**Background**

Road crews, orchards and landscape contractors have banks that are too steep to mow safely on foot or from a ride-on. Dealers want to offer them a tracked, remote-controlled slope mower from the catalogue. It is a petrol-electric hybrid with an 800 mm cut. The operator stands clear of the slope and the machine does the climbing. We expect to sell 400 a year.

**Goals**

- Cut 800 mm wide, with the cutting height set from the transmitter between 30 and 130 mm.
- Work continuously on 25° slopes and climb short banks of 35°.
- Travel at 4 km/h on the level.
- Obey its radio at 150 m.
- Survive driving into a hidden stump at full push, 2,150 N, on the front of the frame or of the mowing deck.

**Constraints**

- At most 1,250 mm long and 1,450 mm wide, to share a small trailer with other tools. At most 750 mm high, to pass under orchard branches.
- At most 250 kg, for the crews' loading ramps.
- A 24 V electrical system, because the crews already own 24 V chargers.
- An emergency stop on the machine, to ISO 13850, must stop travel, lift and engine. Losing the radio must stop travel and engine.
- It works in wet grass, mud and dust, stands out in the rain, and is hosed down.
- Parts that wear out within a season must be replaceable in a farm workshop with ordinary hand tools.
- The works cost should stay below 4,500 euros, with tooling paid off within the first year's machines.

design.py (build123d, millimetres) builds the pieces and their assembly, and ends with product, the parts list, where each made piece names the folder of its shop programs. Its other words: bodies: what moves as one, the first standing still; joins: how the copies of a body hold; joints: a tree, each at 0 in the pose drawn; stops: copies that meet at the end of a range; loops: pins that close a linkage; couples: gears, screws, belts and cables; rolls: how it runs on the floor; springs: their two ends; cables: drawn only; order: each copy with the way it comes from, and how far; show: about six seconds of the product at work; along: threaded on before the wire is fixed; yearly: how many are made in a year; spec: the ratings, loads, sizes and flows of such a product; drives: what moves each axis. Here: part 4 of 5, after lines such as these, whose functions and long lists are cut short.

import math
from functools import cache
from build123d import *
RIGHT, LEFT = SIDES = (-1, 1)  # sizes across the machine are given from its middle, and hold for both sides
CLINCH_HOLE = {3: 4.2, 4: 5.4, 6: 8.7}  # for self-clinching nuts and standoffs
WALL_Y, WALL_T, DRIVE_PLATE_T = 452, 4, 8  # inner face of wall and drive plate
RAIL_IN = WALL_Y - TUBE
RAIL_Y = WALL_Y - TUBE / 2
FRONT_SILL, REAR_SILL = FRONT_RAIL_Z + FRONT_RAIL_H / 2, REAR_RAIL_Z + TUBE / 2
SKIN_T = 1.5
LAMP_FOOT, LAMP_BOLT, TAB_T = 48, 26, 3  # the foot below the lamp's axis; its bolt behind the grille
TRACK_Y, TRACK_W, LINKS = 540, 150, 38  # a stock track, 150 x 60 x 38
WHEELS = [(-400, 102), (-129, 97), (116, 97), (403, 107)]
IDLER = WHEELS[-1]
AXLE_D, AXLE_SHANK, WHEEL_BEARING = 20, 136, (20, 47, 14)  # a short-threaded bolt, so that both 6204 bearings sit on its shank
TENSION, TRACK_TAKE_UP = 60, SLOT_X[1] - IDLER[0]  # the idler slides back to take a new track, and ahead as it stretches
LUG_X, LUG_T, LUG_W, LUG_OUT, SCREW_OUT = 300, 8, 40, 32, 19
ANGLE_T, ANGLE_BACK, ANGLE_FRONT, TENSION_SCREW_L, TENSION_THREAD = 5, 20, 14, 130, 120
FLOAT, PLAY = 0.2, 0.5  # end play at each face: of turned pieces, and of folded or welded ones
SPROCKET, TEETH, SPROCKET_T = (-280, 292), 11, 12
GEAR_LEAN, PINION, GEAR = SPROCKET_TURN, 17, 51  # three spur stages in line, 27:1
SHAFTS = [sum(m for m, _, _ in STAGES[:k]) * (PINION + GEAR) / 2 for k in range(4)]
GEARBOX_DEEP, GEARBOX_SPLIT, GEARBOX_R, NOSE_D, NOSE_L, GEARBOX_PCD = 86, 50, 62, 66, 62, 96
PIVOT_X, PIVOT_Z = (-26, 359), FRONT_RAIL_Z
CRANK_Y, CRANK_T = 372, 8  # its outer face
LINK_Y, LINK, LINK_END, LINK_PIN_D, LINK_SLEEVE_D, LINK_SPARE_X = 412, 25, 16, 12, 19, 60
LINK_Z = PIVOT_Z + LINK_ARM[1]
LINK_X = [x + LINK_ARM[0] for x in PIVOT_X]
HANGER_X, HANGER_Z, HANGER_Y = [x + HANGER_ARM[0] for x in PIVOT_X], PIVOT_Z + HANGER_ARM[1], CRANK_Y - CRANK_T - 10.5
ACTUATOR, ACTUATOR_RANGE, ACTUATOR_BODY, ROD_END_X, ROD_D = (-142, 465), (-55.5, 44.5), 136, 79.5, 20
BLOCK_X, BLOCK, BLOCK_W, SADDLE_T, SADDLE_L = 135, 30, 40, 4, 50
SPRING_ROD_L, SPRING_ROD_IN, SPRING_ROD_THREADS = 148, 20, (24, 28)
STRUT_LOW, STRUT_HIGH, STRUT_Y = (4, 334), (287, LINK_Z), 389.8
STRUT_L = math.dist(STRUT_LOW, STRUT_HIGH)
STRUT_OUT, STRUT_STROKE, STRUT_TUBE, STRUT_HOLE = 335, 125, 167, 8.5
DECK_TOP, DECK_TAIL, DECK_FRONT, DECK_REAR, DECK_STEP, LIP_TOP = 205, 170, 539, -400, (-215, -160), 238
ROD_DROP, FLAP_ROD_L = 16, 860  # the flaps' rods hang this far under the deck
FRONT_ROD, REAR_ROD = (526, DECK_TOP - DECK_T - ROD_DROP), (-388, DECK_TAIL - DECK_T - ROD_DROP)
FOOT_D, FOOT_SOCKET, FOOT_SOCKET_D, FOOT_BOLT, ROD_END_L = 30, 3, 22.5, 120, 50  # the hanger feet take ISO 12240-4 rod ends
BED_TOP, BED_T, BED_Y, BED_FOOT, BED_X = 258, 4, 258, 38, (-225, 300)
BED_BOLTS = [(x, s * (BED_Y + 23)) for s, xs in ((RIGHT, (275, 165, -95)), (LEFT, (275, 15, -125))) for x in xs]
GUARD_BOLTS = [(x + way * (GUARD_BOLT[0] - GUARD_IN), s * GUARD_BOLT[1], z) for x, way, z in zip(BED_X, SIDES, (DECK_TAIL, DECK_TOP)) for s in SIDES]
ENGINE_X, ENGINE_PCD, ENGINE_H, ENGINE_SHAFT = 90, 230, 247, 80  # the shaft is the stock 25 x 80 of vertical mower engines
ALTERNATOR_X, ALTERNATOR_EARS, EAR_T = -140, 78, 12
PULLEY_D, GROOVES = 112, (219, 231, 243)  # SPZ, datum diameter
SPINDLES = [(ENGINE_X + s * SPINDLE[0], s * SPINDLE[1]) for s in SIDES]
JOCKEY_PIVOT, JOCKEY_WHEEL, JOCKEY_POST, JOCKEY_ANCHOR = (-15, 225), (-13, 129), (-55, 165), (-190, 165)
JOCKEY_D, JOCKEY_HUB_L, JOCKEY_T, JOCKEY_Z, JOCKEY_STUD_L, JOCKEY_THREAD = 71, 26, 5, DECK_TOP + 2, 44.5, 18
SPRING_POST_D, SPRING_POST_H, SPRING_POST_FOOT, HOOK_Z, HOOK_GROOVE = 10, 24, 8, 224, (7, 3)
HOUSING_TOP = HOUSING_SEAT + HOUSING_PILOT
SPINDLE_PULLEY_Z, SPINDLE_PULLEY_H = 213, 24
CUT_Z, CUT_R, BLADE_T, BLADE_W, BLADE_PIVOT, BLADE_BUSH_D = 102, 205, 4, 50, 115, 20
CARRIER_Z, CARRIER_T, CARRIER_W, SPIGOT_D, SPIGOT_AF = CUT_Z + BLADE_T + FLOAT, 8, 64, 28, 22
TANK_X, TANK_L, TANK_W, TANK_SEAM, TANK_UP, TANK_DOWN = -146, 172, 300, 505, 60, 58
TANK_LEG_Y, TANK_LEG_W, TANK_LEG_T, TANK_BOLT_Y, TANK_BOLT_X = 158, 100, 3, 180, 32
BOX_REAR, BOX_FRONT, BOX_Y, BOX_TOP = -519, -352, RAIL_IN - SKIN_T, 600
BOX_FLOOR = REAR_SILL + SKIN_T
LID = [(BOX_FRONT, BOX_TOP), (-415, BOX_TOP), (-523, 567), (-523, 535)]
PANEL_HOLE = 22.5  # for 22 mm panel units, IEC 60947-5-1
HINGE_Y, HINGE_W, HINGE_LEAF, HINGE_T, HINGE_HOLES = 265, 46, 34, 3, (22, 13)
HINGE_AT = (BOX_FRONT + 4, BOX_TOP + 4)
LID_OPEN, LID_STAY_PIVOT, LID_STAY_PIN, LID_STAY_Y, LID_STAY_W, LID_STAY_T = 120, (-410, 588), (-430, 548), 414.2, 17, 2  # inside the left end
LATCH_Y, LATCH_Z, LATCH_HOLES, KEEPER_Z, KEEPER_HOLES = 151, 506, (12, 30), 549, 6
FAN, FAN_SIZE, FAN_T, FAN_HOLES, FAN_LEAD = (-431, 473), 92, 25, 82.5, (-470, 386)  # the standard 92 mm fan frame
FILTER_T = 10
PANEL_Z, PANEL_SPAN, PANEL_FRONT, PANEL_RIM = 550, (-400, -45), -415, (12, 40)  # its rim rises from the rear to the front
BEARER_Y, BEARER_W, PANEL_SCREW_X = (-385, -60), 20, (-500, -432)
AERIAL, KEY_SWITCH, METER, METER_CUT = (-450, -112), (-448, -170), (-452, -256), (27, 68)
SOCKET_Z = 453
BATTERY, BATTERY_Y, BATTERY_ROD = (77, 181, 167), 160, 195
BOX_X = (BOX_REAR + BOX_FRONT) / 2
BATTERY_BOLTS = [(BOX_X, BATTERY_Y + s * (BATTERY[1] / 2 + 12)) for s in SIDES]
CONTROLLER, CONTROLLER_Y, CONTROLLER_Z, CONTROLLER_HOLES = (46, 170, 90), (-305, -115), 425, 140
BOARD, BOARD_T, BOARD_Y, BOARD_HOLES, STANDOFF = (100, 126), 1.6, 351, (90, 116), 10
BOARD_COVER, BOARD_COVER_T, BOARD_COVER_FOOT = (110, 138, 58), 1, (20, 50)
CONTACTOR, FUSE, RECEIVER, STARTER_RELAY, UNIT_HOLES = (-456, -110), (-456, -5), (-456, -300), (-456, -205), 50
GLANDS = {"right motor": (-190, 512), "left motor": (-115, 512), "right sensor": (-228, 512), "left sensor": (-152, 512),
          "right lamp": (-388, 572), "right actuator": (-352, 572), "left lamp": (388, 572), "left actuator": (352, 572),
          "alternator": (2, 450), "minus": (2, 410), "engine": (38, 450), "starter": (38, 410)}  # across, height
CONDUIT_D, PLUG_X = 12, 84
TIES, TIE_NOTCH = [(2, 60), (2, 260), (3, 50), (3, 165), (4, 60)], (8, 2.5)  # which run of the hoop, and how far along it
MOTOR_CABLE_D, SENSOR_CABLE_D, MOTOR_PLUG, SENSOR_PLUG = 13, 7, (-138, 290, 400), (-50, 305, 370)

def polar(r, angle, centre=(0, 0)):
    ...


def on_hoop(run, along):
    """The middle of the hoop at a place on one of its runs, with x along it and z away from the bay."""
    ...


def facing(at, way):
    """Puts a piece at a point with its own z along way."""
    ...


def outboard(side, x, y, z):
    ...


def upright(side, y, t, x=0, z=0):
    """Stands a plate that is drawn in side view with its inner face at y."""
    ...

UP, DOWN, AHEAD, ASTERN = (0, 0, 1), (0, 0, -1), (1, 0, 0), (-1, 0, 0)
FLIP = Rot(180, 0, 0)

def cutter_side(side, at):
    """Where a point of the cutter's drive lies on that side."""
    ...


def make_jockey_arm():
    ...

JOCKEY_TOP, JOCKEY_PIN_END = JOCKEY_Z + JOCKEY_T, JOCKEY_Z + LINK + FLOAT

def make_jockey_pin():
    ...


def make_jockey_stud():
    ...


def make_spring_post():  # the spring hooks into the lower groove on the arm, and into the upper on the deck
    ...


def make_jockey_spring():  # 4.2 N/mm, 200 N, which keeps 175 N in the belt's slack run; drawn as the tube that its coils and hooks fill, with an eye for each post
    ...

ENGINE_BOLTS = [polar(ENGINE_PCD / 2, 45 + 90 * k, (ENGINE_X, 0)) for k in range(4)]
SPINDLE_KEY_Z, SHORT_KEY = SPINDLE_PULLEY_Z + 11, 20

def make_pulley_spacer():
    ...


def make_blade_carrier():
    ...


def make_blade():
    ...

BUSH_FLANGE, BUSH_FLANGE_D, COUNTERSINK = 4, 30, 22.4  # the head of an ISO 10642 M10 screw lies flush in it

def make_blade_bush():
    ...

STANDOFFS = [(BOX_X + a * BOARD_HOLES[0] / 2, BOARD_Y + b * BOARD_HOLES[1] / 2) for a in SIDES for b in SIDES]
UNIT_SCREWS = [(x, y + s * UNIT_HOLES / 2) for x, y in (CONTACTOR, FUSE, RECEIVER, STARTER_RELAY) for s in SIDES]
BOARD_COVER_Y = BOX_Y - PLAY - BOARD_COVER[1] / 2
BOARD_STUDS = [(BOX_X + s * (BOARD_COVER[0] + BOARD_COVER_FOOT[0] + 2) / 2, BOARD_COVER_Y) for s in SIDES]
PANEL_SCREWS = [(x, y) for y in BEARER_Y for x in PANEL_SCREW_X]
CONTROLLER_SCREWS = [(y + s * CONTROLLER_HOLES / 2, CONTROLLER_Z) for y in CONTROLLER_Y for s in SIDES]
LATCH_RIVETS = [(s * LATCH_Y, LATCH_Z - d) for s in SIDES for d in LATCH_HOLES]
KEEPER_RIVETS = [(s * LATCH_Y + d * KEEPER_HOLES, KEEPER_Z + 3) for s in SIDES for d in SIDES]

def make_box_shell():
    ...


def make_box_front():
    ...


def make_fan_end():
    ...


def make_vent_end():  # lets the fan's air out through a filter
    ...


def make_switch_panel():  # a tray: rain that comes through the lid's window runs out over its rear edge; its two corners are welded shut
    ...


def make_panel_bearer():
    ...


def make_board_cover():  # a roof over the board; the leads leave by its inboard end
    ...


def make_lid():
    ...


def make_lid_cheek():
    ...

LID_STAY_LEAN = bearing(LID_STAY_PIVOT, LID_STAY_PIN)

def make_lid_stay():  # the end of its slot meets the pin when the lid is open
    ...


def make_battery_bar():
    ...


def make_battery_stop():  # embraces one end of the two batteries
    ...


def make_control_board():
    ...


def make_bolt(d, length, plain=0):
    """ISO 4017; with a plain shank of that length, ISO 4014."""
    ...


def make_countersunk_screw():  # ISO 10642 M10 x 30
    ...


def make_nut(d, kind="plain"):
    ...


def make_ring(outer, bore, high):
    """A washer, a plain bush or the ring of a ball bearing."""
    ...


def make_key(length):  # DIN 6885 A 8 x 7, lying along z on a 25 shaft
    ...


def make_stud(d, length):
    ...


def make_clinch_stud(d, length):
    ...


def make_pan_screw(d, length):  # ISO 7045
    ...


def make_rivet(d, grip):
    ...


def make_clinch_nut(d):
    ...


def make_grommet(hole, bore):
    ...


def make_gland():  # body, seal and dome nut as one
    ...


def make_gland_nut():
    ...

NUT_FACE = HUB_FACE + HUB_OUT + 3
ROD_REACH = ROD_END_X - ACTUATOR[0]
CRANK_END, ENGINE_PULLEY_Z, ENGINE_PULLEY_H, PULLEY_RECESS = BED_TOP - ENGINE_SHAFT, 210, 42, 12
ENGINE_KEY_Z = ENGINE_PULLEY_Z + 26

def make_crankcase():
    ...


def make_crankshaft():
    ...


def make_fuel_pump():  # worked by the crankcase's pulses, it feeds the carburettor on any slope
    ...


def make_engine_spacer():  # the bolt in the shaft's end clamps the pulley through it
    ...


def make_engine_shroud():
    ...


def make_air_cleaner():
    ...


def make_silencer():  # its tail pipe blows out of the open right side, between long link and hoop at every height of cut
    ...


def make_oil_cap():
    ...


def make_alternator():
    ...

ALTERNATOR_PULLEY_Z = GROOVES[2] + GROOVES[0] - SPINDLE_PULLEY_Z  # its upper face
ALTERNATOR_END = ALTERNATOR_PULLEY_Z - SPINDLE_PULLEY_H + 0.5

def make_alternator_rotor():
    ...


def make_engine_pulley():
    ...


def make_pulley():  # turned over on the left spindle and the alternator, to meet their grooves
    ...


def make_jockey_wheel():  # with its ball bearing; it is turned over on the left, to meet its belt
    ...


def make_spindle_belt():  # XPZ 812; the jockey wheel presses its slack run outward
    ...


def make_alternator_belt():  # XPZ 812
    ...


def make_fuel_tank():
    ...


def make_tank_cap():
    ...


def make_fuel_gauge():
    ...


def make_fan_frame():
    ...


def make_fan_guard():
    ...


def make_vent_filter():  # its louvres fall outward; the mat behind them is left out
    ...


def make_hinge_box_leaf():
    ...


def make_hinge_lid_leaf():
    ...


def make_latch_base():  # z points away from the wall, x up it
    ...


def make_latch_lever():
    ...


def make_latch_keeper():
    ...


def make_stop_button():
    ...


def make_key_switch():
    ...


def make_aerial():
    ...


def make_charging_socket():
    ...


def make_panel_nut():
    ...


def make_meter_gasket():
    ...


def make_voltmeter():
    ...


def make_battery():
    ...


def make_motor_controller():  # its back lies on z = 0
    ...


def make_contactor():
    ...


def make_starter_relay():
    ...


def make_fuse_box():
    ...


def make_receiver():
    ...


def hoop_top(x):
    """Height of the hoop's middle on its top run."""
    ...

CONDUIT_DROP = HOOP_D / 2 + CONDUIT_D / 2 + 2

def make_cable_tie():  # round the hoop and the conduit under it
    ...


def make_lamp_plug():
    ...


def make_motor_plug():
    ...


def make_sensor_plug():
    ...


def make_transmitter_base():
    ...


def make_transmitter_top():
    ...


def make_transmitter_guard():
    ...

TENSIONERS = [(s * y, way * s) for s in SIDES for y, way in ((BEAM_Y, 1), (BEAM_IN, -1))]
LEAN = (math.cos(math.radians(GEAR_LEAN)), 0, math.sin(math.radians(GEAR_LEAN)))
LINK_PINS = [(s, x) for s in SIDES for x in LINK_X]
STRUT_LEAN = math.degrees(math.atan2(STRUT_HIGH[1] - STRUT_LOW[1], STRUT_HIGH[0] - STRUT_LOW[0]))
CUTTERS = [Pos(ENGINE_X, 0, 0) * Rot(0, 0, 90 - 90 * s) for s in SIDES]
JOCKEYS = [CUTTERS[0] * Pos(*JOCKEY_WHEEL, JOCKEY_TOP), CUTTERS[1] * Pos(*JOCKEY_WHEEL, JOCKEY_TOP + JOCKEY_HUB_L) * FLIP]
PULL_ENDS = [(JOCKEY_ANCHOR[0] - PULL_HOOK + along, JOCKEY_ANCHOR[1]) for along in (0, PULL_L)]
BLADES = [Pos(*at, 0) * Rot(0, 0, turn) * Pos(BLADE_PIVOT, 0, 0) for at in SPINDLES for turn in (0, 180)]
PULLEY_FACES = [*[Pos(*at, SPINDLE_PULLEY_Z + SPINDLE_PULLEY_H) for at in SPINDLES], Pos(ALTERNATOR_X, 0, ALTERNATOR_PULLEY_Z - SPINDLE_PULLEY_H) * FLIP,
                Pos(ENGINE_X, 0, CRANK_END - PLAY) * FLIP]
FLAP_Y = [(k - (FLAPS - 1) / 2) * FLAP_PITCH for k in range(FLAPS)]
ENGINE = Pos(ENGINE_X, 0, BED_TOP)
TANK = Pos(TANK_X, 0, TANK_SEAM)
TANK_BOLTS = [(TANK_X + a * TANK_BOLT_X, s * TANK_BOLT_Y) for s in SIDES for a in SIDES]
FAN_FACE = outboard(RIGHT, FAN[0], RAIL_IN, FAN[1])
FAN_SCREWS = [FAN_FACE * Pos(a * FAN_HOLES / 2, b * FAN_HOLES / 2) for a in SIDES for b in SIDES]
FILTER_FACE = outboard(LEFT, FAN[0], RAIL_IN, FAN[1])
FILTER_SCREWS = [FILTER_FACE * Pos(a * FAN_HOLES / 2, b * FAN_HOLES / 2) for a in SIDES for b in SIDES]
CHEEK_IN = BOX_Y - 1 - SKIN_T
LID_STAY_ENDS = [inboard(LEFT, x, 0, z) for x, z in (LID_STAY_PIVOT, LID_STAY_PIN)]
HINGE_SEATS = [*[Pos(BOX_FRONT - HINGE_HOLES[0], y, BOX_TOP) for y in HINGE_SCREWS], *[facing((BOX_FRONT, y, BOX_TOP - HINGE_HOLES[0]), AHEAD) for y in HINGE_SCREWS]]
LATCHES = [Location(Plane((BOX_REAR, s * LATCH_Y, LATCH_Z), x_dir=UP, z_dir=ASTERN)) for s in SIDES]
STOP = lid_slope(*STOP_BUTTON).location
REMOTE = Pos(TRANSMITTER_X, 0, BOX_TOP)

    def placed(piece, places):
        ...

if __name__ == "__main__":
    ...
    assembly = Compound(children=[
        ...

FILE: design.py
        *placed(make_pulley_spacer(), [Pos(*at, HOUSING_TOP) for at in SPINDLES]),  # Pulley spacer
        *placed(make_pulley(), [Pos(*SPINDLES[0], SPINDLE_PULLEY_Z), Pos(*SPINDLES[1], SPINDLE_PULLEY_Z + SPINDLE_PULLEY_H) * FLIP, Pos(ALTERNATOR_X, 0, ALTERNATOR_PULLEY_Z) * FLIP]),  # Pulley
        *placed(make_key(SHORT_KEY), [*[Pos(*at, SPINDLE_KEY_Z) for at in SPINDLES], Pos(ALTERNATOR_X, 0, ALTERNATOR_END + 12), Pos(ENGINE_X, 0, ENGINE_KEY_Z)]),  # Pulley key
        *placed(make_ring(30, 10.5, 2.5), PULLEY_FACES),  # Pulley washer
        *placed(make_bolt(10, 20), [face * Pos(0, 0, 2.5) for face in PULLEY_FACES]),  # Pulley bolt
        *placed(make_jockey_pin(), [at * Pos(*JOCKEY_PIVOT, DECK_TOP) for at in CUTTERS]),  # Jockey pin
        *placed(make_jockey_arm(), [at * Pos(0, 0, JOCKEY_Z) for at in CUTTERS]),  # Jockey arm
        *placed(make_ring(LINK_PIN_D + 2, LINK_PIN_D, LINK), [at * Pos(*JOCKEY_PIVOT, JOCKEY_Z) for at in CUTTERS]),  # Jockey bush
        *placed(make_ring(24, 8.4, 2), [at * Pos(*JOCKEY_PIVOT, JOCKEY_PIN_END) for at in CUTTERS]),  # Jockey washer
        *placed(make_bolt(8, 16), [at * Pos(*JOCKEY_PIVOT, JOCKEY_PIN_END + 2) for at in CUTTERS]),  # Jockey bolt
        *placed(make_jockey_stud(), [at * Pos(*JOCKEY_WHEEL, JOCKEY_Z) for at in CUTTERS]),  # Jockey stud
        *placed(make_ring(18, 10.1, JOCKEY_HUB_L), JOCKEYS),  # Jockey hub
        *placed(make_jockey_wheel(), JOCKEYS),  # Jockey wheel
        *placed(make_nut(10, "lock"), [at * Pos(*JOCKEY_WHEEL, JOCKEY_TOP + JOCKEY_HUB_L) for at in CUTTERS]),  # Jockey nut
        *placed(make_spring_post(), [at * Pos(*post, z) for at in CUTTERS for post, z in ((JOCKEY_ANCHOR, DECK_TOP), (JOCKEY_POST, JOCKEY_TOP))]),  # Spring post
        *placed(make_jockey_spring(), [at * facing((*PULL_ENDS[0], HOOK_Z), AHEAD) for at in CUTTERS]),  # Jockey spring
        *placed(make_blade_carrier(), [Pos(*at, CARRIER_Z) for at in SPINDLES]),  # Blade carrier
        *placed(make_ring(37, 13, 3), [Pos(*at, CARRIER_Z - 3) for at in SPINDLES]),  # Carrier washer
        *placed(make_bolt(12, 25), [Pos(*at, CARRIER_Z - 3) * FLIP for at in SPINDLES]),  # Carrier bolt
        *placed(make_blade(), [at * Pos(0, 0, CUT_Z) for at in BLADES]),  # Blade
        *placed(make_blade_bush(), [at * Pos(0, 0, CUT_Z - FLOAT - BUSH_FLANGE) for at in BLADES]),  # Blade bush
        *placed(make_countersunk_screw(), [at * Pos(0, 0, CUT_Z - FLOAT - BUSH_FLANGE) * FLIP for at in BLADES]),  # Blade bolt
        *placed(make_nut(10, "lock"), [at * Pos(0, 0, CARRIER_Z + CARRIER_T) for at in BLADES]),  # Blade nut
        ENGINE * make_crankcase(),  # Engine crankcase-1
        ENGINE * make_crankshaft(),  # Engine crankshaft-1
        ENGINE * make_engine_shroud(),  # Engine shroud-1
        ENGINE * make_air_cleaner(),  # Air cleaner-1
        ENGINE * make_silencer(),  # Silencer-1
        ENGINE * make_oil_cap(),  # Oil cap-1
        ENGINE * make_fuel_pump(),  # Fuel pump-1
        *placed(make_bolt(8, 20), [Pos(*at, BED_TOP - BED_T) * FLIP for at in ENGINE_BOLTS]),  # Engine bolt
        Pos(ENGINE_X, 0, ENGINE_PULLEY_Z) * make_engine_pulley(),  # Engine pulley-1
        Pos(ENGINE_X, 0, CRANK_END - PLAY) * make_engine_spacer(),  # Engine spacer-1
        Pos(ALTERNATOR_X, 0, BED_TOP) * make_alternator(),  # Alternator-1
        Pos(ALTERNATOR_X, 0, BED_TOP) * make_alternator_rotor(),  # Alternator rotor-1
        *placed(make_spindle_belt(), [at * Pos(0, 0, z) for at, z in zip(CUTTERS, GROOVES)]),  # Spindle belt
        Pos(ENGINE_X, 0, GROOVES[2]) * make_alternator_belt(),  # Alternator belt-1
        TANK * make_fuel_tank(),  # Fuel tank-1
        TANK * Pos(0, 20, TANK_UP + 8) * make_tank_cap(),  # Tank cap-1
        TANK * Pos(0, -90, TANK_UP) * make_fuel_gauge(),  # Fuel gauge-1
        *placed(make_bolt(6, 16), [Pos(*at, TANK_SEAM) for at in TANK_BOLTS]),  # Tank bolt
        *placed(make_nut(6, "lock"), [Pos(*at, TANK_SEAM - 2 - TANK_LEG_T) * FLIP for at in TANK_BOLTS]),  # Tank nut

        Location() * make_box_shell(),  # Box shell-1
        facing((BOX_FRONT - SKIN_T, 0, 0), AHEAD) * make_box_front(),  # Box front-1
        upright(RIGHT, BOX_Y, SKIN_T) * make_fan_end(),  # Fan end-1
        upright(LEFT, BOX_Y, SKIN_T) * make_vent_end(),  # Vent end-1
        Pos(0, 0, PANEL_Z - SKIN_T) * make_switch_panel(),  # Switch panel-1
        *placed(make_panel_bearer(), [Pos(0, y, PANEL_Z - SKIN_T - TAB_T) for y in BEARER_Y]),  # Panel bearer
        *placed(make_clinch_nut(4), [Pos(*at, PANEL_Z - SKIN_T - TAB_T) * FLIP for at in PANEL_SCREWS]),  # Bearer nut
        *placed(make_ring(9, 4.3, 0.8), [Pos(*at, PANEL_Z) for at in PANEL_SCREWS]),  # Panel washer
        *placed(make_pan_screw(4, 10), [Pos(*at, PANEL_Z + 0.8) for at in PANEL_SCREWS]),  # Panel screw
        Location() * make_lid(),  # Lid-1
        *placed(make_lid_cheek(), [upright(s, CHEEK_IN, SKIN_T) for s in SIDES]),  # Lid cheek
        upright(LEFT, LID_STAY_Y, LID_STAY_T, *LID_STAY_PIVOT) * Rot(0, 0, LID_STAY_LEAN) * make_lid_stay(),  # Lid stay-1
        Pos(0, CHEEK_IN + SKIN_T, 0) * LID_STAY_ENDS[0] * make_clinch_stud(6, 16),  # Lid stay stud-1
        Pos(0, CHEEK_IN, 0) * LID_STAY_ENDS[0] * make_ring(12, 6.4, 1.6),  # Lid stay washer-1
        Pos(0, RAIL_IN, 0) * LID_STAY_ENDS[1] * FLIP * make_bolt(6, 20),  # Lid stay pin-1
        Pos(0, BOX_Y, 0) * LID_STAY_ENDS[1] * make_clinch_nut(6),  # Lid stay pin nut-1
        *placed(make_nut(6, "lock"), [Pos(0, LID_STAY_Y - FLOAT, 0) * at for at in LID_STAY_ENDS]),  # Lid stay nut
        *placed(make_hinge_lid_leaf(), [Pos(BOX_FRONT, s * HINGE_Y, BOX_TOP) for s in SIDES]),  # Hinge lid leaf
        *placed(make_hinge_box_leaf(), [Location(Plane((BOX_FRONT, s * HINGE_Y, BOX_TOP), x_dir=UP, z_dir=AHEAD)) for s in SIDES]),  # Hinge box leaf
        *placed(make_pan_screw(4, 8), [at * Pos(0, 0, HINGE_T) for at in HINGE_SEATS]),  # Hinge screw
        *placed(make_clinch_nut(4), [at * Pos(0, 0, -SKIN_T) * FLIP for at in HINGE_SEATS]),  # Hinge nut
        *placed(make_latch_base(), LATCHES),  # Latch base
        *placed(make_latch_lever(), LATCHES),  # Latch lever
        *placed(make_latch_keeper(), [at * Pos(KEEPER_Z - LATCH_Z, 0, BOX_REAR - LID[2][0]) for at in LATCHES]),  # Latch keeper
        *placed(make_rivet(3, 3), [*[facing((LID[2][0] - 1.5, y, z), ASTERN) for y, z in KEEPER_RIVETS], *[facing((BOX_REAR - 1.5, y, z), ASTERN) for y, z in LATCH_RIVETS]]),  # Latch rivet
        FAN_FACE * make_fan_frame(),  # Fan-1
        FAN_FACE * Pos(0, 0, FAN_T) * make_fan_guard(),  # Fan guard-1
        *placed(make_pan_screw(4, 35), [at * Pos(0, 0, FAN_T + 1.8) for at in FAN_SCREWS]),  # Fan screw
        *placed(make_nut(4, "lock"), [at * Pos(0, 0, -SKIN_T) * FLIP for at in FAN_SCREWS]),  # Fan nut
        outboard(RIGHT, FAN_LEAD[0], BOX_Y, FAN_LEAD[1]) * make_grommet(10, 5),  # Fan grommet-1
        FILTER_FACE * make_vent_filter(),  # Vent filter-1
        *placed(make_pan_screw(4, 16), [at * Pos(0, 0, FILTER_T) for at in FILTER_SCREWS]),  # Filter screw
        *placed(make_clinch_nut(4), [at * Pos(0, 0, -SKIN_T) * FLIP for at in FILTER_SCREWS]),  # Filter nut
        *placed(make_gland(), [facing((BOX_FRONT, y, z), AHEAD) for y, z in GLANDS.values()]),  # Gland
        *placed(make_gland_nut(), [facing((BOX_FRONT - SKIN_T, y, z), ASTERN) for y, z in GLANDS.values()]),  # Gland nut
        STOP * make_ring(60, PANEL_HOLE, 1),  # Stop disc-1
        STOP * Pos(0, 0, 1) * make_stop_button(),  # Stop button-1
        Pos(*KEY_SWITCH, PANEL_Z) * make_key_switch(),  # Key switch-1
        Pos(*AERIAL, PANEL_Z) * make_aerial(),  # Aerial-1
        facing((BOX_REAR, 0, SOCKET_Z), ASTERN) * make_charging_socket(),  # Charging socket-1
        *placed(make_panel_nut(), [STOP * Pos(0, 0, -SKIN_T) * FLIP, *[Pos(*at, PANEL_Z - SKIN_T) * FLIP for at in (KEY_SWITCH, AERIAL)], facing((BOX_REAR + SKIN_T, 0, SOCKET_Z), AHEAD)]),  # Panel nut
        Pos(*METER, PANEL_Z) * make_voltmeter(),  # Voltmeter-1
        Pos(*METER, PANEL_Z) * make_meter_gasket(),  # Meter gasket-1
        *placed(make_battery(), [Pos(BOX_X + s * (BATTERY[0] / 2 + FLOAT), BATTERY_Y, BOX_FLOOR) * Rot(0, 0, 90 - 90 * s) for s in SIDES]),  # Battery
        Pos(BOX_X, BATTERY_Y, BOX_FLOOR + BATTERY[2]) * make_battery_bar(),  # Battery bar-1
        *placed(make_battery_stop(), [Pos(BOX_X, BATTERY_Y + s * BATTERY[1] / 2, BOX_FLOOR) * Rot(0, 0, 90 - 90 * s) for s in SIDES]),  # Battery stop
        *placed(make_stud(6, BATTERY_ROD), [Pos(*at, REAR_SILL - 11 + BATTERY_ROD) for at in BATTERY_BOLTS]),  # Battery rod
        *placed(make_nut(6, "lock"), [*[Pos(*at, REAR_SILL) * FLIP for at in BATTERY_BOLTS], *[Pos(*at, BOX_FLOOR + BATTERY[2] + WALL_T) for at in BATTERY_BOLTS]]),  # Battery nut
        *placed(make_motor_controller(), [facing((BOX_FRONT - SKIN_T, y, CONTROLLER_Z), ASTERN) for y in CONTROLLER_Y]),  # Motor controller
        Pos(*CONTACTOR, BOX_FLOOR) * Rot(0, 0, 90) * make_contactor(),  # Contactor-1
        Pos(*FUSE, BOX_FLOOR) * Rot(0, 0, 90) * make_fuse_box(),  # Fuse box-1
        Pos(*RECEIVER, BOX_FLOOR) * Rot(0, 0, 90) * make_receiver(),  # Receiver-1
        Pos(*STARTER_RELAY, BOX_FLOOR) * Rot(0, 0, 90) * make_starter_relay(),  # Starter relay-1
        *placed(make_pan_screw(4, 10), [*[facing((BOX_FRONT, y, z), AHEAD) for y, z in CONTROLLER_SCREWS], *[Pos(*at, REAR_SILL) * FLIP for at in UNIT_SCREWS]]),  # Unit screw
        *placed(make_ring(CLINCH_HOLE[3], 3, STANDOFF), [Pos(*at, REAR_SILL) for at in STANDOFFS]),  # Standoff
        Pos(BOX_X, BOARD_Y, REAR_SILL + STANDOFF) * make_control_board(),  # Control board-1
        *placed(make_pan_screw(3, 6), [Pos(*at, REAR_SILL + STANDOFF + BOARD_T) for at in STANDOFFS]),  # Board screw
        Pos(BOX_X, BOARD_COVER_Y, BOX_FLOOR) * make_board_cover(),  # Board cover-1
        *placed(make_clinch_stud(4, 10), [Pos(*at, REAR_SILL) for at in BOARD_STUDS]),  # Board cover stud
        *placed(make_nut(4, "lock"), [Pos(*at, BOX_FLOOR + BOARD_COVER_T) for at in BOARD_STUDS]),  # Board cover nut
        *placed(make_cable_tie(), [Pos(0, s * RAIL_Y, 0) * on_hoop(*tie).location * facing((0, 0, 0), AHEAD) for s in SIDES for tie in TIES]),  # Cable tie
        *placed(make_lamp_plug(), [Pos(PLUG_X, s * RAIL_Y, hoop_top(PLUG_X) - CONDUIT_DROP - 10) for s in SIDES]),  # Lamp plug
        *placed(make_motor_plug(), [Pos(MOTOR_PLUG[0], s * MOTOR_PLUG[1], MOTOR_PLUG[2]) * Rot(0, 90, 0) for s in SIDES]),  # Motor plug
        *placed(make_sensor_plug(), [Pos(SENSOR_PLUG[0], s * SENSOR_PLUG[1], SENSOR_PLUG[2]) * Rot(0, 90, 0) for s in SIDES]),  # Sensor plug
        REMOTE * make_transmitter_base(),  # Transmitter base-1
        REMOTE * make_transmitter_top(),  # Transmitter top-1
        *placed(make_transmitter_guard(), [REMOTE * Pos(0, s * 101, 44) for s in SIDES]),  # Transmitter guard
    ])


# The product

BLACK, ZINC, YELLOW_ZINC = "#0d0e11 paint", "zinc steel", "#c9a35a steel"
S235, DC01, BAR = "mild steel S235", "steel DC01", "free-cutting steel 11SMnPb30"


def made(names, material=S235, finish=BLACK, **more):
    return {name: {"folder": name.lower().replace(" ", "_"), "material": material, "finish": finish, **more} for name in names.split(", ")}


def standard(names, size, finish=ZINC):
    return {name: {"bought": size, "finish": finish} for name in names.split(", ")}


def bought(what, material, finish, grams, *threads):
    return {"bought": what, "material": material, "finish": finish, "grams": grams, **({"threads": list(threads)} if threads else {})}


def thread(male, d, start, end, pitch=None):
    ends = [[0, 0, p] if isinstance(p, (int, float)) else list(p) for p in (start, end)]
    return {"male": male, "d": d, "pitch": pitch or {4: 0.7, 6: 1, 8: 1.25, 10: 1.5, 12: 1.75, 20: 2.5}[d], "from": ends[0], "to": ends[1]}


def locking(names, d, length, finish=ZINC, kind="hexagon bolt ISO 4017", head=1.8):
    """Bolts that go into tapped holes, where no lock nut can keep them from shaking loose."""
    grams = round(0.0062 * d * d * (length + head * d))
    return {name: bought(f"{kind} M{d} x {length}, 8.8, with thread-locking patch DIN 267-28", "steel", finish, grams, thread(True, d, 0, -length))
            for name in names.split(", ")}


def tapped(d, spots, z, depth):
    return [thread(False, d, (*at, z), (*at, z + depth)) for at in spots]


GEAR_MOTOR = "brushless gear motor 24 V 1000 W 3000 rpm, with Hall sensors, spring brake and 27:1 spur gearbox"
LIFT_ACTUATOR = "electric linear actuator 24 V, 1500 N, 6 mm/s, stroke 100, IP66"
GAS_SPRING = "gas spring with eyes 8/18, stroke 125, length 335, 250 N"
PETROL_ENGINE = "single-cylinder vertical-shaft petrol engine 452 cc, 9.2 kW at 3600 rpm, with balance shaft, starter motor and pulse fuel pump, shaft 25 x 80"
ALTERNATOR = "permanent-magnet alternator 28 V 2500 W with regulator, shaft 25 mm"
FUEL_TANK = "steel fuel tank 4.5 l with cap, gauge and tap"
WORK_LAMP = "LED work lamp 24 V 12 W, 80 mm, IP67"
RADIO = "six-channel radio transmitter 2.4 GHz, 200 m"
SEALED_6204, SEALED_6205 = "ball bearing 6204-2RS, sealed, 20 x 47 x 14", "ball bearing 6205-2RS, sealed, 25 x 52 x 15"
ROD_END = "rod end SI12T/K, ISO 12240-4"
JOCKEY = "V-belt idler pulley SPZ 71, with sealed ball bearing and offset hub, bore 10"
METER_UNIT = "snap-in battery meter 24 V with gasket, IP65"
HINGE, LATCH = "cabinet hinge 46 x 68, black zinc", "toggle latch 60 x 27, wire bail, stainless, 500 N"
UNIT_TAPS = tapped(4, [(s * UNIT_HOLES / 2, 0) for s in SIDES], 0, 10)

pieces = {
    **made("Side wall, Drive plate, Right track beam, Left track beam, Beam plate, Guide strip, Tension lug, Gusset, Front rail, Rear rail, Front cross rail, "
           "Rear cross rail, Cross member, Hoop, Top bar, Actuator post, Actuator cheek, Strut stud, Bumper cleat, Lamp tab, Bumper bar, Bumper stay, Stay sleeve, "
           "Bell crank, Crank hub, Link pin, Long link, Link sleeve, Strut sleeve, Saddle, Hanger foot, Deck top, Deck skirt, Deck rib, Foot gusset, Rod hanger, Belt hatch, "
           "Engine bed, Tank leg, Blade carrier, Battery bar, Battery stop, Link stop, Spindle doubler, Shaft guard, Jockey arm, Jockey pin, Spring post, Bed cross rib, Bed side rib, "
           "Tank gusset, Panel bearer"),
    **made("Jockey stud", threads=[thread(True, 10, JOCKEY_STUD_L - JOCKEY_THREAD, JOCKEY_STUD_L)]),
    **made("Hood, Grille, Box shell, Box front, Fan end, Vent end, Switch panel, Lid, Lid cheek, Front belt guard, Rear belt guard, Belt cover, Board cover", DC01),
    **made("Front flap, Rear flap", DC01, "#222428 paint"),
    **made("Sprocket", "steel C45", "#1a1b1e paint"),
    **made("Wheel cup, Roller cup, Lid stay", DC01, ZINC),
    **made("Wheel hub, Pivot block", S235, ZINC),
    **made("Tension angle", S235, YELLOW_ZINC),
    **made("Tension screw", S235, YELLOW_ZINC, threads=[thread(True, 12, TENSION_SCREW_L - TENSION_THREAD, TENSION_SCREW_L)]),
    **made("Bearing spacer, Axle spacer, Idler spacer, Trunnion sleeve, Spindle spacer, Pulley spacer, Engine spacer, Spindle housing", BAR, ZINC),
    **made("Idler axle, Sprocket hub, Crank pin, Spindle shaft, Blade bush", "steel C45", ZINC),
    **made("Spring rod", "steel C45", ZINC, threads=[thread(True, 12, 0, SPRING_ROD_THREADS[0]), thread(True, 12, SPRING_ROD_L - SPRING_ROD_THREADS[1], SPRING_ROD_L)]),
    **made("Cushion spring, Jockey spring", "spring steel", ZINC),
    **made("Blade", "wear steel 450 HB", "blackened steel"),
    **made("Control board", "FR4", "green"),

    "Track": bought("rubber track 150 x 60 x 38 with steel cores and cords", "rubber NR", "#2b2c30 rubber", 14000),
    "Gearbox case": bought(GEAR_MOTOR, "aluminium A380", BLACK, 2100, *tapped(10, [polar(GEARBOX_PCD / 2, 45 + 90 * k) for k in range(4)], 0, -20)),
    "Gearbox cover": bought(GEAR_MOTOR, "aluminium A380", BLACK, 1250),
    "Output gear shaft": bought(GEAR_MOTOR, "case-hardening steel 16MnCr5", "steel", 2100, thread(True, 16, NUT_FACE - 4, NUT_FACE + 22, 1.5)),
    "Output bearing": bought(GEAR_MOTOR, "bearing steel 100Cr6", "steel", 115),
    "Output seal": bought(GEAR_MOTOR, "rubber NBR", "black rubber", 15),
    "Oil plug": bought(GEAR_MOTOR, "steel", ZINC, 6),
    "Motor screw": bought(GEAR_MOTOR, "steel", ZINC, 3),
    "Slow countershaft": bought(GEAR_MOTOR, "case-hardening steel 16MnCr5", "steel", 700),
    "Fast countershaft": bought(GEAR_MOTOR, "case-hardening steel 16MnCr5", "steel", 290),
    "Motor rotor": bought(GEAR_MOTOR, "steel", "steel", 1600),
    "Motor stator": bought(GEAR_MOTOR, "electrical steel and copper", "copper", 2400),
    "Motor body": bought(GEAR_MOTOR, "aluminium 6063-T6", "aluminium", 520),

    "Motor flange": bought(GEAR_MOTOR, "aluminium A380", BLACK, 450),
    "Motor bell": bought(GEAR_MOTOR, "aluminium A380", BLACK, 600),
    "Motor brake": bought(GEAR_MOTOR, "steel", "blackened steel", 650),
    "Motor bearing": bought(GEAR_MOTOR, "bearing steel 100Cr6", "steel", 40),
    "Actuator housing": bought(LIFT_ACTUATOR, "aluminium and zinc", "aluminium", 850),
    "Actuator rod": bought(LIFT_ACTUATOR, "stainless steel 304", "chrome", 180, thread(False, 12, (ROD_REACH, 0, 0), (ROD_REACH - SPRING_ROD_IN, 0, 0))),
    "Gas spring tube": bought(GAS_SPRING, S235, "black paint", 120),
    "Gas spring rod": bought(GAS_SPRING, "steel C35", "blackened steel", 80),
    "Rod end": bought(ROD_END, "steel", ZINC, 85, thread(False, 12, -ROD_END_L, 24 - ROD_END_L)),
    "Rod end ball": bought(ROD_END, "bearing steel 100Cr6", "chrome", 25),
    "Engine crankcase": bought(PETROL_ENGINE, "aluminium A380", "aluminium", 15500, *tapped(8, [polar(ENGINE_PCD / 2, 45 + 90 * k) for k in range(4)], 0, 20)),
    "Engine crankshaft": bought(PETROL_ENGINE, "ductile iron", "steel", 10500, thread(False, 10, CRANK_END - BED_TOP, CRANK_END - BED_TOP + 24)),
    "Engine shroud": bought(PETROL_ENGINE, "PP-GF30", "#26282c plastic", 1300),
    "Air cleaner": bought(PETROL_ENGINE, "PP", "#26282c plastic", 600),
    "Silencer": bought(PETROL_ENGINE, "steel", "black paint", 2000),
    "Oil cap": bought(PETROL_ENGINE, "PA6", "#e8b820 plastic", 20),
    "Fuel pump": bought(PETROL_ENGINE, "PA6-GF30", "black plastic", 60),
    "Alternator": bought(ALTERNATOR, "aluminium and copper", "aluminium", 4200),
    "Alternator rotor": bought(ALTERNATOR, "steel", "steel", 2100, thread(False, 10, ALTERNATOR_END - BED_TOP, ALTERNATOR_END - BED_TOP + 22)),
    "Engine pulley": bought(f"V-belt pulley SPZ {PULLEY_D}, three grooves, bore 25 with keyway", "cast iron", "blackened steel", 1550),
    "Pulley": bought(f"V-belt pulley SPZ {PULLEY_D}, one groove, bore 25 with keyway", "cast iron", "blackened steel", 690),
    "Jockey wheel": bought(JOCKEY, "steel", ZINC, 190),
    "Jockey hub": bought(JOCKEY, "bearing steel 100Cr6", "steel", 35),
    "Spindle belt": bought("cogged V-belt XPZ 812", "rubber CR", "black rubber", 58),
    "Alternator belt": bought("cogged V-belt XPZ 812", "rubber CR", "black rubber", 58),
    "Fuel tank": bought(FUEL_TANK, "steel", "#c8102e paint", 1700),
    "Tank cap": bought(FUEL_TANK, "PA6", "black plastic", 50),
    "Fuel gauge": bought(FUEL_TANK, "PA6", "black plastic", 25),
    "Lamp body": bought(WORK_LAMP, "aluminium A380", "black paint", 190, thread(False, 6, (0, -LAMP_FOOT, -LAMP_BOLT), (0, 14 - LAMP_FOOT, -LAMP_BOLT))),
    "Lamp lens": bought(WORK_LAMP, "PC", "#eef1f4 plastic", 35),
    "Fan": bought("axial fan 92 x 92 x 25, 24 V 3 W, 87 m3/h", "PBT-GF30", "black plastic", 95),
    "Fan guard": bought("wire finger guard for a 92 mm fan", "steel", "chrome", 25),
    "Vent filter": bought("louvred exit filter for a 92 mm fan, with mat, IP54", "ABS", "black plastic", 45),
    "Hinge lid leaf": bought(HINGE, "zinc", "black paint", 35),
    "Hinge box leaf": bought(HINGE, "zinc", "black paint", 40),
    "Latch base": bought(LATCH, "stainless steel 304", "stainless steel", 9),
    "Latch lever": bought(LATCH, "stainless steel 304", "stainless steel", 18),
    "Latch keeper": bought("catch plate for toggle latch 60, stainless", "stainless steel 304", "stainless steel", 5),
    "Gland": bought("cable gland M20 x 1.5, cable 7 to 13 mm, nylon, IP68", "PA6", "black plastic", 13, thread(True, 20, 0, -8, 1.5)),
    "Gland nut": bought("locknut M20 x 1.5 for a cable gland, nylon", "PA6", "black plastic", 2, thread(False, 20, 0, 6, 1.5)),
    "Fan grommet": bought("rubber grommet, hole 10, bore 5, for 1.5 mm sheet", "rubber EPDM", "black rubber", 1),
    "Cable tie": {**bought("cable tie 200 x 4.8", "PA6", "black plastic", 1), "flexible": True},
    "Lamp plug": bought("sealed two-pole plug and socket, 10 A", "PA6", "#e8e4da plastic", 8),
    "Motor plug": bought("keyed, sealed three-pole plug and socket, 55 A, 110 A peak", "PA6-GF30", "black plastic", 22),
    "Sensor plug": bought("keyed, sealed eight-pole plug and socket, 5 A", "PA6", "#e8e4da plastic", 12),
    "Stop button": bought("emergency stop button 22 mm, 40 mm head, twist release, 1 NO + 1 NC, 10 A", "PA6", "#d81e2c plastic", 55, thread(True, 22, 0, -14, 1)),
    "Stop disc": bought("emergency stop legend disc 60 mm", "PC", "#f2d018 plastic", 3),
    "Key switch": bought("key switch 22 mm, off-on-start, 24 V 10 A, IP65", "zinc", "chrome", 60, thread(True, 22, 0, -14, 1)),
    "Aerial": bought("panel aerial 2.4 GHz, 22 mm, IP67", "ABS", "black plastic", 40, thread(True, 22, 0, -14, 1)),
    "Charging socket": bought("charging socket 24 V 10 A with cap, 22 mm", "PA6", "#f08a1c plastic", 25, thread(True, 22, 0, -14, 1)),
    "Panel nut": bought("panel nut M22 x 1", "brass", "nickel", 9, thread(False, 22, 0, 6, 1)),
    "Voltmeter": bought(METER_UNIT, "ABS", "#56605c plastic", 25),
    "Meter gasket": bought(METER_UNIT, "rubber EPDM", "black rubber", 1),
    "Battery": bought("sealed lead-acid battery 12 V 20 Ah, 181 x 77 x 167", "lead and ABS", "#303236 plastic", 6000),
    "Motor controller": bought("brushless motor controller 24 V, 50 A, 110 A peak, with brake output", "aluminium", "aluminium", 850, *tapped(4, [(s * CONTROLLER_HOLES / 2, 0) for s in SIDES], 0, 10)),
    "Contactor": bought("DC contactor 24 V coil, 200 A", "PA6-GF30", "black plastic", 380, *UNIT_TAPS),
    "Starter relay": bought("starter relay, 24 V coil, 200 A for 30 s", "PA6-GF30", "black plastic", 230, *UNIT_TAPS),
    "Fuse box": bought("battery fuse box 32 V, one 125 A bolt-down fuse and two 10 A blade fuses", "PA6-GF30", "black plastic", 140, *UNIT_TAPS),
    "Receiver": bought("six-channel radio receiver 2.4 GHz, 5 V, with fail-safe", "ABS", "black plastic", 30, *UNIT_TAPS),
    "Transmitter base": bought(RADIO, "ABS", "#1c1d20 plastic", 420),
    "Transmitter top": bought(RADIO, "ABS", "#12b4d8 plastic", 260),
    "Transmitter guard": bought(RADIO, "steel", "black paint", 30),
    "Axle bolt": bought("hexagon bolt with short thread DIN 7990 M20 x 165, 5.6", "steel", ZINC, 470, thread(True, 20, -AXLE_SHANK, -165)),
    "Actuator bolt": bought("hexagon bolt ISO 4014 M8 x 50, 8.8", "steel", YELLOW_ZINC, 25, thread(True, 8, -28, -50)),
    "Coach bolt": bought("cup head square neck bolt ISO 8678 M8 x 30, 8.8", "steel", ZINC, 16, thread(True, 8, -8, -30)),
    "Castle nut": bought("castle nut DIN 935 M16 x 1.5", "steel", YELLOW_ZINC, 38, thread(False, 16, 0, 13, 1.5)),
    "Split pin": {**bought("opened split pin ISO1234 4 x 40, in 16 mm pin, zinc-plated steel", "mild steel", ZINC, 4), "set": True},
    "Hub key": bought("parallel key DIN 6885 A 8 x 7 x 32", "steel C45", "steel", 13),
    "Pulley key": bought("parallel key DIN 6885 A 8 x 7 x 20", "steel C45", "steel", 8),
    "Crank circlip": {**bought("shaft circlip DIN 471 16 x 1", "spring steel", "blackened steel", 1), "flexible": True},
    "Crank bush": bought("wrapped plain bush 16 x 18 x 30, PTFE lined", "bronze", "bronze", 12),
    **dict.fromkeys(("Link bush", "Jockey bush"), bought("wrapped plain bush 12 x 14 x 25, PTFE lined", "bronze", "bronze", 8)),
    **dict.fromkeys(("Link washer", "Jockey washer"), bought("large washer ISO 7093 M8", "steel", ZINC, 6)),
    "Pulley washer": bought("large washer ISO 7093 M10", "steel", ZINC, 12),
    "Carrier washer": bought("large washer ISO 7093 M12", "steel", ZINC, 22),
    "Wheel bearing outer ring": bought(SEALED_6204, "bearing steel 100Cr6", "steel", 76),
    "Wheel bearing inner ring": bought(SEALED_6204, "bearing steel 100Cr6", "steel", 30),
    "Spindle bearing outer ring": bought(SEALED_6205, "bearing steel 100Cr6", "steel", 90),
    "Spindle bearing inner ring": bought(SEALED_6205, "bearing steel 100Cr6", "steel", 38),
    **locking("Hatch bolt", 6, 12), **locking("Lamp bolt", 6, 16), **locking("Link bolt, Jockey bolt", 8, 16), **locking("Engine bolt", 8, 20), **locking("Trunnion bolt", 10, 16),
    **locking("Idler bolt, Pulley bolt", 10, 20, YELLOW_ZINC), **locking("Gearbox bolt", 10, 25, "blackened steel"), **locking("Carrier bolt", 12, 25),
    **locking("Foot bolt", 12, FOOT_BOLT), **locking("Crank bolt", 12, 25, kind="socket screw with extra-low head", head=0.4),
    **standard("Tank bolt", "ISO4017 M6x16"), **standard("Lid stay pin", "ISO4017 M6x20"), **standard("Earth bolt, Bed bolt", "ISO4017 M8x20"), **standard("Strut bolt", "ISO4017 M8x50"),
    **standard("Blade bolt", "ISO10642 M10x30"), **standard("Hub bolt", "ISO4017 M10x40", "blackened steel"), **standard("Bumper bolt", "ISO4017 M10x60", YELLOW_ZINC),
    **standard("Hanger bolt", "ISO4017 M12x45"),
    **standard("Fan nut, Board cover nut", "ISO10511 M4"), **standard("Tank nut, Battery nut, Cover nut, Lid stay nut", "ISO7040 M6"),
    **standard("Earth nut, Actuator nut, Strut nut, Flap nut, Bed nut, Coach nut", "ISO7040 M8"),
    **standard("Hub nut, Blade nut, Jockey nut", "ISO7040 M10"), **standard("Bumper nut", "ISO7040 M10", YELLOW_ZINC), **standard("Spring nut, Hanger nut", "ISO7040 M12"), **standard("Axle nut", "ISO7040 M20"),
    **standard("Tension nut", "ISO4032 M12", YELLOW_ZINC), **standard("Strut thin nut", "ISO4035 M8"),
    **standard("Spring washer, Hanger washer", "ISO7089 M12"), **standard("Hub washer", "ISO7089 M16"), **standard("Lamp washer", "ISO7089 M6"),
    **standard("Bumper washer", "ISO7089 M10", YELLOW_ZINC), **standard("Actuator washer", "ISO7089 M8"),
    **standard("Panel washer", "NYLON M4", "white plastic"), **standard("Lid stay washer", "NYLON M6", "white plastic"),
    **standard("Battery rod", f"ROD M6x{BATTERY_ROD}"), **standard("Flap rod", f"ROD M8x{FLAP_ROD_L}"),
    **standard("Cover stud, Lid stay stud", "STUD M6x16"), **standard("Board cover stud", "STUD M4x10"), **standard("Filter screw", "ISO7045 M4x16"),
    **standard("Board screw", "ISO7045 M3x6"), **standard("Hinge screw", "ISO7045 M4x8"), **standard("Unit screw, Panel screw", "ISO7045 M4x10"), **standard("Fan screw", "ISO7045 M4x35"),
    **standard("Hinge nut, Bearer nut, Filter nut", "CLINCH M4"), **standard("Hatch nut, Lid stay pin nut", "CLINCH M6"),
    **standard("Latch rivet", "RIVET 3x3"), **standard("Standoff", f"STANDOFF M3x{STANDOFF}"),
}


def one(names, k=0):
    """The copy of each piece that belongs to the k-th side, wheel or crank."""
    return [f"{name}-{k + 1}" for name in names.split(", ")]


def each(names, count, k=0):
    """The same for pieces of which it has count copies."""
    return [f"{name}-{k * count + i + 1}" for name in names.split(", ") for i in range(count)]


bodies, joints, loops, couples, joins, drives, springs, order = {"chassis": ["Side wall-1"]}, [], [], [], [], [], [], []
ACROSS = [0, 1, 0]


def joint(name, on, body, copies, at, axis=ACROSS, kind="hinge", **more):
    bodies[body] = copies
    joints.append({"name": name, "type": kind, "on": on, "moves": body, "at": list(at), "axis": list(axis), **more})


def join(how, first, *others):
    joins.extend([first, other, how] for other in others)


def put(copies, way=UP, travel=60, **more):
    return {"put": [copies] if isinstance(copies, str) else copies, "from": list(way), "travel": travel, **more}


def via(copies, *moves):
    return {"put": [copies] if isinstance(copies, str) else copies, "path": [list(move) for move in moves]}


def cups(w):
    """The two cups of wheel w."""
    return each("Roller cup" if w % 4 in (1, 2) else "Wheel cup", 2, w // 2)


def group(name, steps, way=UP, travel=60, **more):
    return [{"group": name, "steps": steps}, put("@" + name, way, travel, **more)]


GEAR_MOTOR_PARTS = "Gearbox case, Gearbox cover, Output seal, Oil plug, Motor stator, Motor body, Motor flange, Motor bell, Motor brake"
ENGINE_PARTS = one("Engine crankcase, Engine shroud, Air cleaner, Silencer, Oil cap, Fuel pump")
TANK_PARTS = one("Fuel tank, Tank cap, Fuel gauge")
REMOTE_PARTS = one("Transmitter base, Transmitter top") + each("Transmitter guard", 2)
NAMES = ("right", "left")
NUT_TURNS = round(TENSION / 1.75 * 360), -round(TRACK_TAKE_UP / 1.75 * 360)

for k, (s, side) in enumerate(zip(SIDES, NAMES)):
    # Track drive
    at = lambda along: (SPROCKET[0] + along * LEAN[0], s * WALL_Y, SPROCKET[1] + along * LEAN[2])
    joint(f"{side} track", "chassis", f"{side} sprocket", one("Sprocket, Sprocket hub, Output gear shaft, Hub key, Hub washer, Castle nut, Split pin", k) + each("Hub bolt, Hub nut", 4, k),
          (SPROCKET[0], s * TRACK_Y, SPROCKET[1]))
    gears = one("Output gear shaft, Slow countershaft, Fast countershaft, Motor rotor", k)
    train = [f"{side} track", f"{side} slow shaft", f"{side} fast shaft", f"{side} rotor"]
    for n in (1, 2, 3):
        joint(train[n], "chassis", train[n], [gears[n]], at(SHAFTS[n]))
        couples.append({"follows": train[n], "drive": train[n - 1], "ratio": -GEAR / PINION, "between": [gears[n], gears[n - 1]], "unit": True})
    drives.append({"joint": f"{side} track", "by": one("Motor stator, Motor rotor", k), "rated": 80, "peak": 175, "speed": 666, "brake": True})

    # Tensioner and wheels. The front nuts set the track to 1 kN, and the rear nuts lock them; the take-up is for 33 mm of stretch and wear.
    idler = 4 * k + 3
    joint(f"{side} tension", "chassis", f"{side} idler axle", one("Idler axle", k) + each("Idler spacer, Tension angle, Idler bolt, Tension screw", 2, k)
          + each("Wheel bearing inner ring", 2, idler) + one("Bearing spacer", idler), (IDLER[0], s * TRACK_Y, IDLER[1]), AHEAD, "slide",
          range=[-TENSION, TRACK_TAKE_UP], after={f"tension nut {n + 1}": NUT_TURNS[n % 2] for n in range(4 * k, 4 * k + 4)})
    for t in (2 * k, 2 * k + 1):
        y, way = TENSIONERS[t]
        for n, x, turn in zip((2 * t, 2 * t + 1), (LUG_X + LUG_T, LUG_X), NUT_TURNS):
            joint(f"tension nut {n + 1}", f"{side} idler axle", f"tension nut {n + 1}", one("Tension nut", n), (x, y + way * SCREW_OUT, IDLER[1]), AHEAD, "screw",
                  pitch=1.75, range=sorted([0, turn]))
        join("weld", *one("Tension angle, Tension screw", t))
    for n, (x, z) in enumerate(WHEELS):
        w, name = 4 * k + n, f"{side} wheel {n + 1}"
        joint(name, f"{side} idler axle" if w == idler else "chassis", name, one("Wheel hub", w) + cups(w) + each("Wheel bearing outer ring", 2, w), (x, s * TRACK_Y, z))
        couples.append({"follows": name, "drive": f"{side} track", "between": [cups(w)[0], f"Sprocket-{k + 1}"], "belt": f"Track-{k + 1}"})
        join("weld", f"Wheel hub-{w + 1}", *cups(w))
        join("press", f"Wheel hub-{w + 1}", *each("Wheel bearing outer ring", 2, w))

    for n, end in enumerate(("rear", "front")):
        c, name = 2 * k + n, f"{side} {end} crank"
        joint(name, "chassis", name, one("Bell crank, Crank hub, Crank bush, Link pin, Link washer, Link bolt, Hanger bolt, Hanger washer, Hanger nut, Rod end ball", c),
              (PIVOT_X[n], s * CRANK_Y, PIVOT_Z))
        join("weld", f"Bell crank-{c + 1}", *one("Crank hub, Link pin", c))
        join("press", *one("Crank hub, Crank bush", c))
        join("press", *one("Link sleeve, Link bush", c))
        join("snap", *one("Crank circlip, Crank pin", c))
        if c != 1:
            loops.append({"between": [name, "deck"], "at": [HANGER_X[n], s * HANGER_Y, HANGER_Z], "axis": ACROSS, "type": "ball"})
    joint(f"{side} link", f"{side} front crank", f"{side} link", one("Long link, Saddle, Strut sleeve, Strut bolt, Strut thin nut", k) + each("Link sleeve, Link bush", 2, k) + one("Strut nut", 2 * k + 1),
          (LINK_X[1], s * LINK_Y, LINK_Z))
    joint(f"{side} actuator swing", "chassis", f"{side} actuator", one("Actuator housing", k), (ACTUATOR[0], s * LINK_Y, ACTUATOR[1]))
    joint(f"{side} lift", f"{side} actuator", f"{side} actuator rod", one("Actuator rod, Spring rod, Spring nut, Pivot block", k)
          + each("Cushion spring, Spring washer, Trunnion sleeve, Trunnion bolt", 2, k), (ACTUATOR[0] + ACTUATOR_BODY, s * LINK_Y, ACTUATOR[1]), AHEAD, "slide", range=list(ACTUATOR_RANGE))
    joint(f"{side} strut swing", "chassis", f"{side} strut", one("Gas spring tube", k), (STRUT_LOW[0], s * STRUT_Y, STRUT_LOW[1]))
    joint(f"{side} strut", f"{side} strut", f"{side} strut rod", one("Gas spring rod", k), (STRUT_HIGH[0], s * STRUT_Y, STRUT_HIGH[1]),
          (math.cos(math.radians(STRUT_LEAN)), 0, math.sin(math.radians(STRUT_LEAN))), "slide", range=[STRUT_OUT - STRUT_STROKE - STRUT_L, STRUT_OUT - STRUT_L])
    for body, (x, y, z) in (("rear crank", (LINK_X[0], LINK_Y, LINK_Z)), ("actuator rod", (BLOCK_X, LINK_Y, ACTUATOR[1])), ("strut rod", (STRUT_HIGH[0], STRUT_Y, LINK_Z))):
        loops.append({"between": [f"{side} link", f"{side} {body}"], "at": [x, s * y, z], "axis": ACROSS})
    drives.append({"joint": f"{side} lift", "by": one("Actuator housing, Actuator rod", k), "rated": 1500, "peak": 1800, "speed": 6, "brake": True})  # its screw locks itself
    join("weld", f"Long link-{k + 1}", *one("Saddle, Strut sleeve", k), *each("Link sleeve", 2, k))

    # Welds of the chassis, MIG; the thin sheet is stitched
    wall, plate, rail, tail, hoop, post = one("Side wall, Drive plate, Front rail, Rear rail, Hoop, Actuator post", k)
    beam = f"{side.title()} track beam-1"
    join("weld", wall, plate, rail, beam, *each("Gusset", 2, k), *each("Bumper cleat", 2, k))
    join("weld", plate, tail, beam, "Cross member-1")
    join("weld", beam, f"Beam plate-{k + 1}", f"Tension lug-{2 * k + 1}", *each("Guide strip", 4, k), *each("Gusset", 2, k))
    join("weld", f"Beam plate-{k + 1}", f"Tension lug-{2 * k + 2}")
    join("weld", rail, "Front cross rail-1", hoop, post, f"Strut stud-{k + 1}")
    join("weld", tail, "Rear cross rail-1", hoop)
    join("weld", hoop, "Top bar-1", "Hood-1", "Grille-1", ("Fan end-1", "Vent end-1")[k])
    join("weld", post, *each("Actuator cheek", 2, k), f"Link stop-{k + 1}")
    join("weld", "Grille-1", f"Lamp tab-{k + 1}")
    join("glue", *one("Lamp body, Lamp lens", k))  # as the lamp is sold
    join("tie", hoop, *each("Cable tie", len(TIES), k))
    join("weld", f"Bumper stay-{k + 1}", "Bumper bar-1", *each("Stay sleeve", 2, k))
    join("weld", f"Deck rib-{k + 1}", "Deck top-1", *each("Hanger foot", 2, k))
    for c in (2 * k, 2 * k + 1):
        join("weld", f"Foot gusset-{c + 1}", "Deck top-1", f"Hanger foot-{c + 1}")

joint("deck", "right front crank", "deck", one("Deck top, Belt hatch, Shaft guard, Engine bed, Front belt guard, Rear belt guard, Alternator, Alternator belt") + ENGINE_PARTS + TANK_PARTS
      + each("Deck skirt, Deck rib, Flap rod, Tank leg, Tank gusset, Bed cross rib, Bed side rib, Belt cover, Spindle doubler, Spindle housing, Spindle belt", 2)
      + each("Jockey pin, Jockey washer, Jockey bolt, Jockey spring", 2) + each("Spring post", 4)[::2] + each("Coach bolt, Coach nut", 10) + each("Rod hanger", 8) + each("Bed bolt, Bed nut", len(BED_BOLTS + GUARD_BOLTS))
      + each("Rod end, Foot bolt, Hanger foot, Foot gusset, Flap nut, Hatch nut, Hatch bolt, Cover stud, Cover nut, Engine bolt, Spindle bearing outer ring, Tank bolt, Tank nut", 4),
      (HANGER_X[1], -HANGER_Y, HANGER_Z))
joint("engine", "deck", "crankshaft", one("Engine crankshaft, Engine pulley, Engine spacer") + one("Pulley key, Pulley washer, Pulley bolt", 3), (ENGINE_X, 0, BED_TOP), DOWN)
drives.append({"joint": "engine", "by": one("Engine crankcase, Engine crankshaft"), "rated": 24, "peak": 28, "speed": 21600})
joint("alternator", "deck", "alternator rotor", one("Alternator rotor") + one("Pulley, Pulley key, Pulley washer, Pulley bolt", 2), (ALTERNATOR_X, 0, BED_TOP), DOWN)
couples.append({"follows": "alternator", "drive": "engine", "between": ["Pulley-3", "Engine pulley-1"], "belt": "Alternator belt-1"})
for k, (s, side) in enumerate(zip(SIDES, NAMES)):
    joint(f"{side} spindle", "deck", f"{side} spindle", one("Spindle shaft, Spindle spacer, Pulley spacer, Pulley, Pulley key, Pulley washer, Pulley bolt, Blade carrier, Carrier washer, Carrier bolt", k)
          + each("Spindle bearing inner ring, Blade bush, Blade bolt, Blade nut", 2, k), (*SPINDLES[k], HOUSING_TOP), DOWN)
    couples.append({"follows": f"{side} spindle", "drive": "engine", "between": [f"Pulley-{k + 1}", "Engine pulley-1"], "belt": f"Spindle belt-{k + 1}"})
    join("press", f"Spindle housing-{k + 1}", *each("Spindle bearing outer ring", 2, k))
    # The jockey's spring holds its wheel against the belt, and the arm follows the belt as it stretches.
    arm, hub = f"{side} jockey arm", f"Link sleeve-{len(LINK_PINS) + k + 1}"
    joint(arm, "deck", arm, one("Jockey arm, Jockey bush, Jockey stud, Jockey hub, Jockey nut", k) + [hub] + one("Spring post", 2 * k + 1), (*cutter_side(s, JOCKEY_PIVOT), JOCKEY_Z), DOWN,
          range=[-6, 12], holds_by="load")
    joint(f"{side} jockey", arm, f"{side} jockey", one("Jockey wheel", k), (*cutter_side(s, JOCKEY_WHEEL), GROOVES[k]), DOWN)
    couples.append({"follows": f"{side} jockey", "drive": "engine", "between": [f"Jockey wheel-{k + 1}", "Engine pulley-1"], "belt": f"Spindle belt-{k + 1}"})
    springs.append({"copy": f"Jockey spring-{k + 1}", **{end: [body, [*cutter_side(s, at), HOOK_Z]] for end, body, at in zip(("from", "to"), ("deck", arm), PULL_ENDS)}})
    join("weld", f"Jockey arm-{k + 1}", hub, f"Jockey stud-{k + 1}", f"Spring post-{2 * k + 2}")
    join("press", hub, f"Jockey bush-{k + 1}")
    join("weld", "Deck top-1", *one("Spindle doubler, Jockey pin", k), f"Spring post-{2 * k + 1}")
    join("weld", f"Tank gusset-{k + 1}", f"Tank leg-{k + 1}", "Engine bed-1")
    join("weld", f"Bed side rib-{k + 1}", "Engine bed-1", *each("Bed cross rib", 2))
    for n in (2 * k, 2 * k + 1):
        joint(f"blade {n + 1}", f"{side} spindle", f"blade {n + 1}", one("Blade", n), (*tuple(BLADES[n].position)[:2], CUT_Z), DOWN, holds_by="load")
for name, (x, z) in (("Front flap", FRONT_ROD), ("Rear flap", REAR_ROD)):
    for n, y in enumerate(FLAP_Y):
        joint(f"{name.lower()} {n + 1}", "deck", f"{name.lower()} {n + 1}", one(name, n), (x, y, z), slack=True)
joint("lid", "chassis", "lid", one("Lid, Stop button, Stop disc, Panel nut, Lid stay stud, Lid stay washer, Lid stay nut") + each("Lid cheek, Hinge lid leaf, Latch keeper", 2)
      + each("Hinge screw, Hinge nut, Latch rivet", 4), (HINGE_AT[0], 0, HINGE_AT[1]), range=[0, LID_OPEN], holds_by="hand")
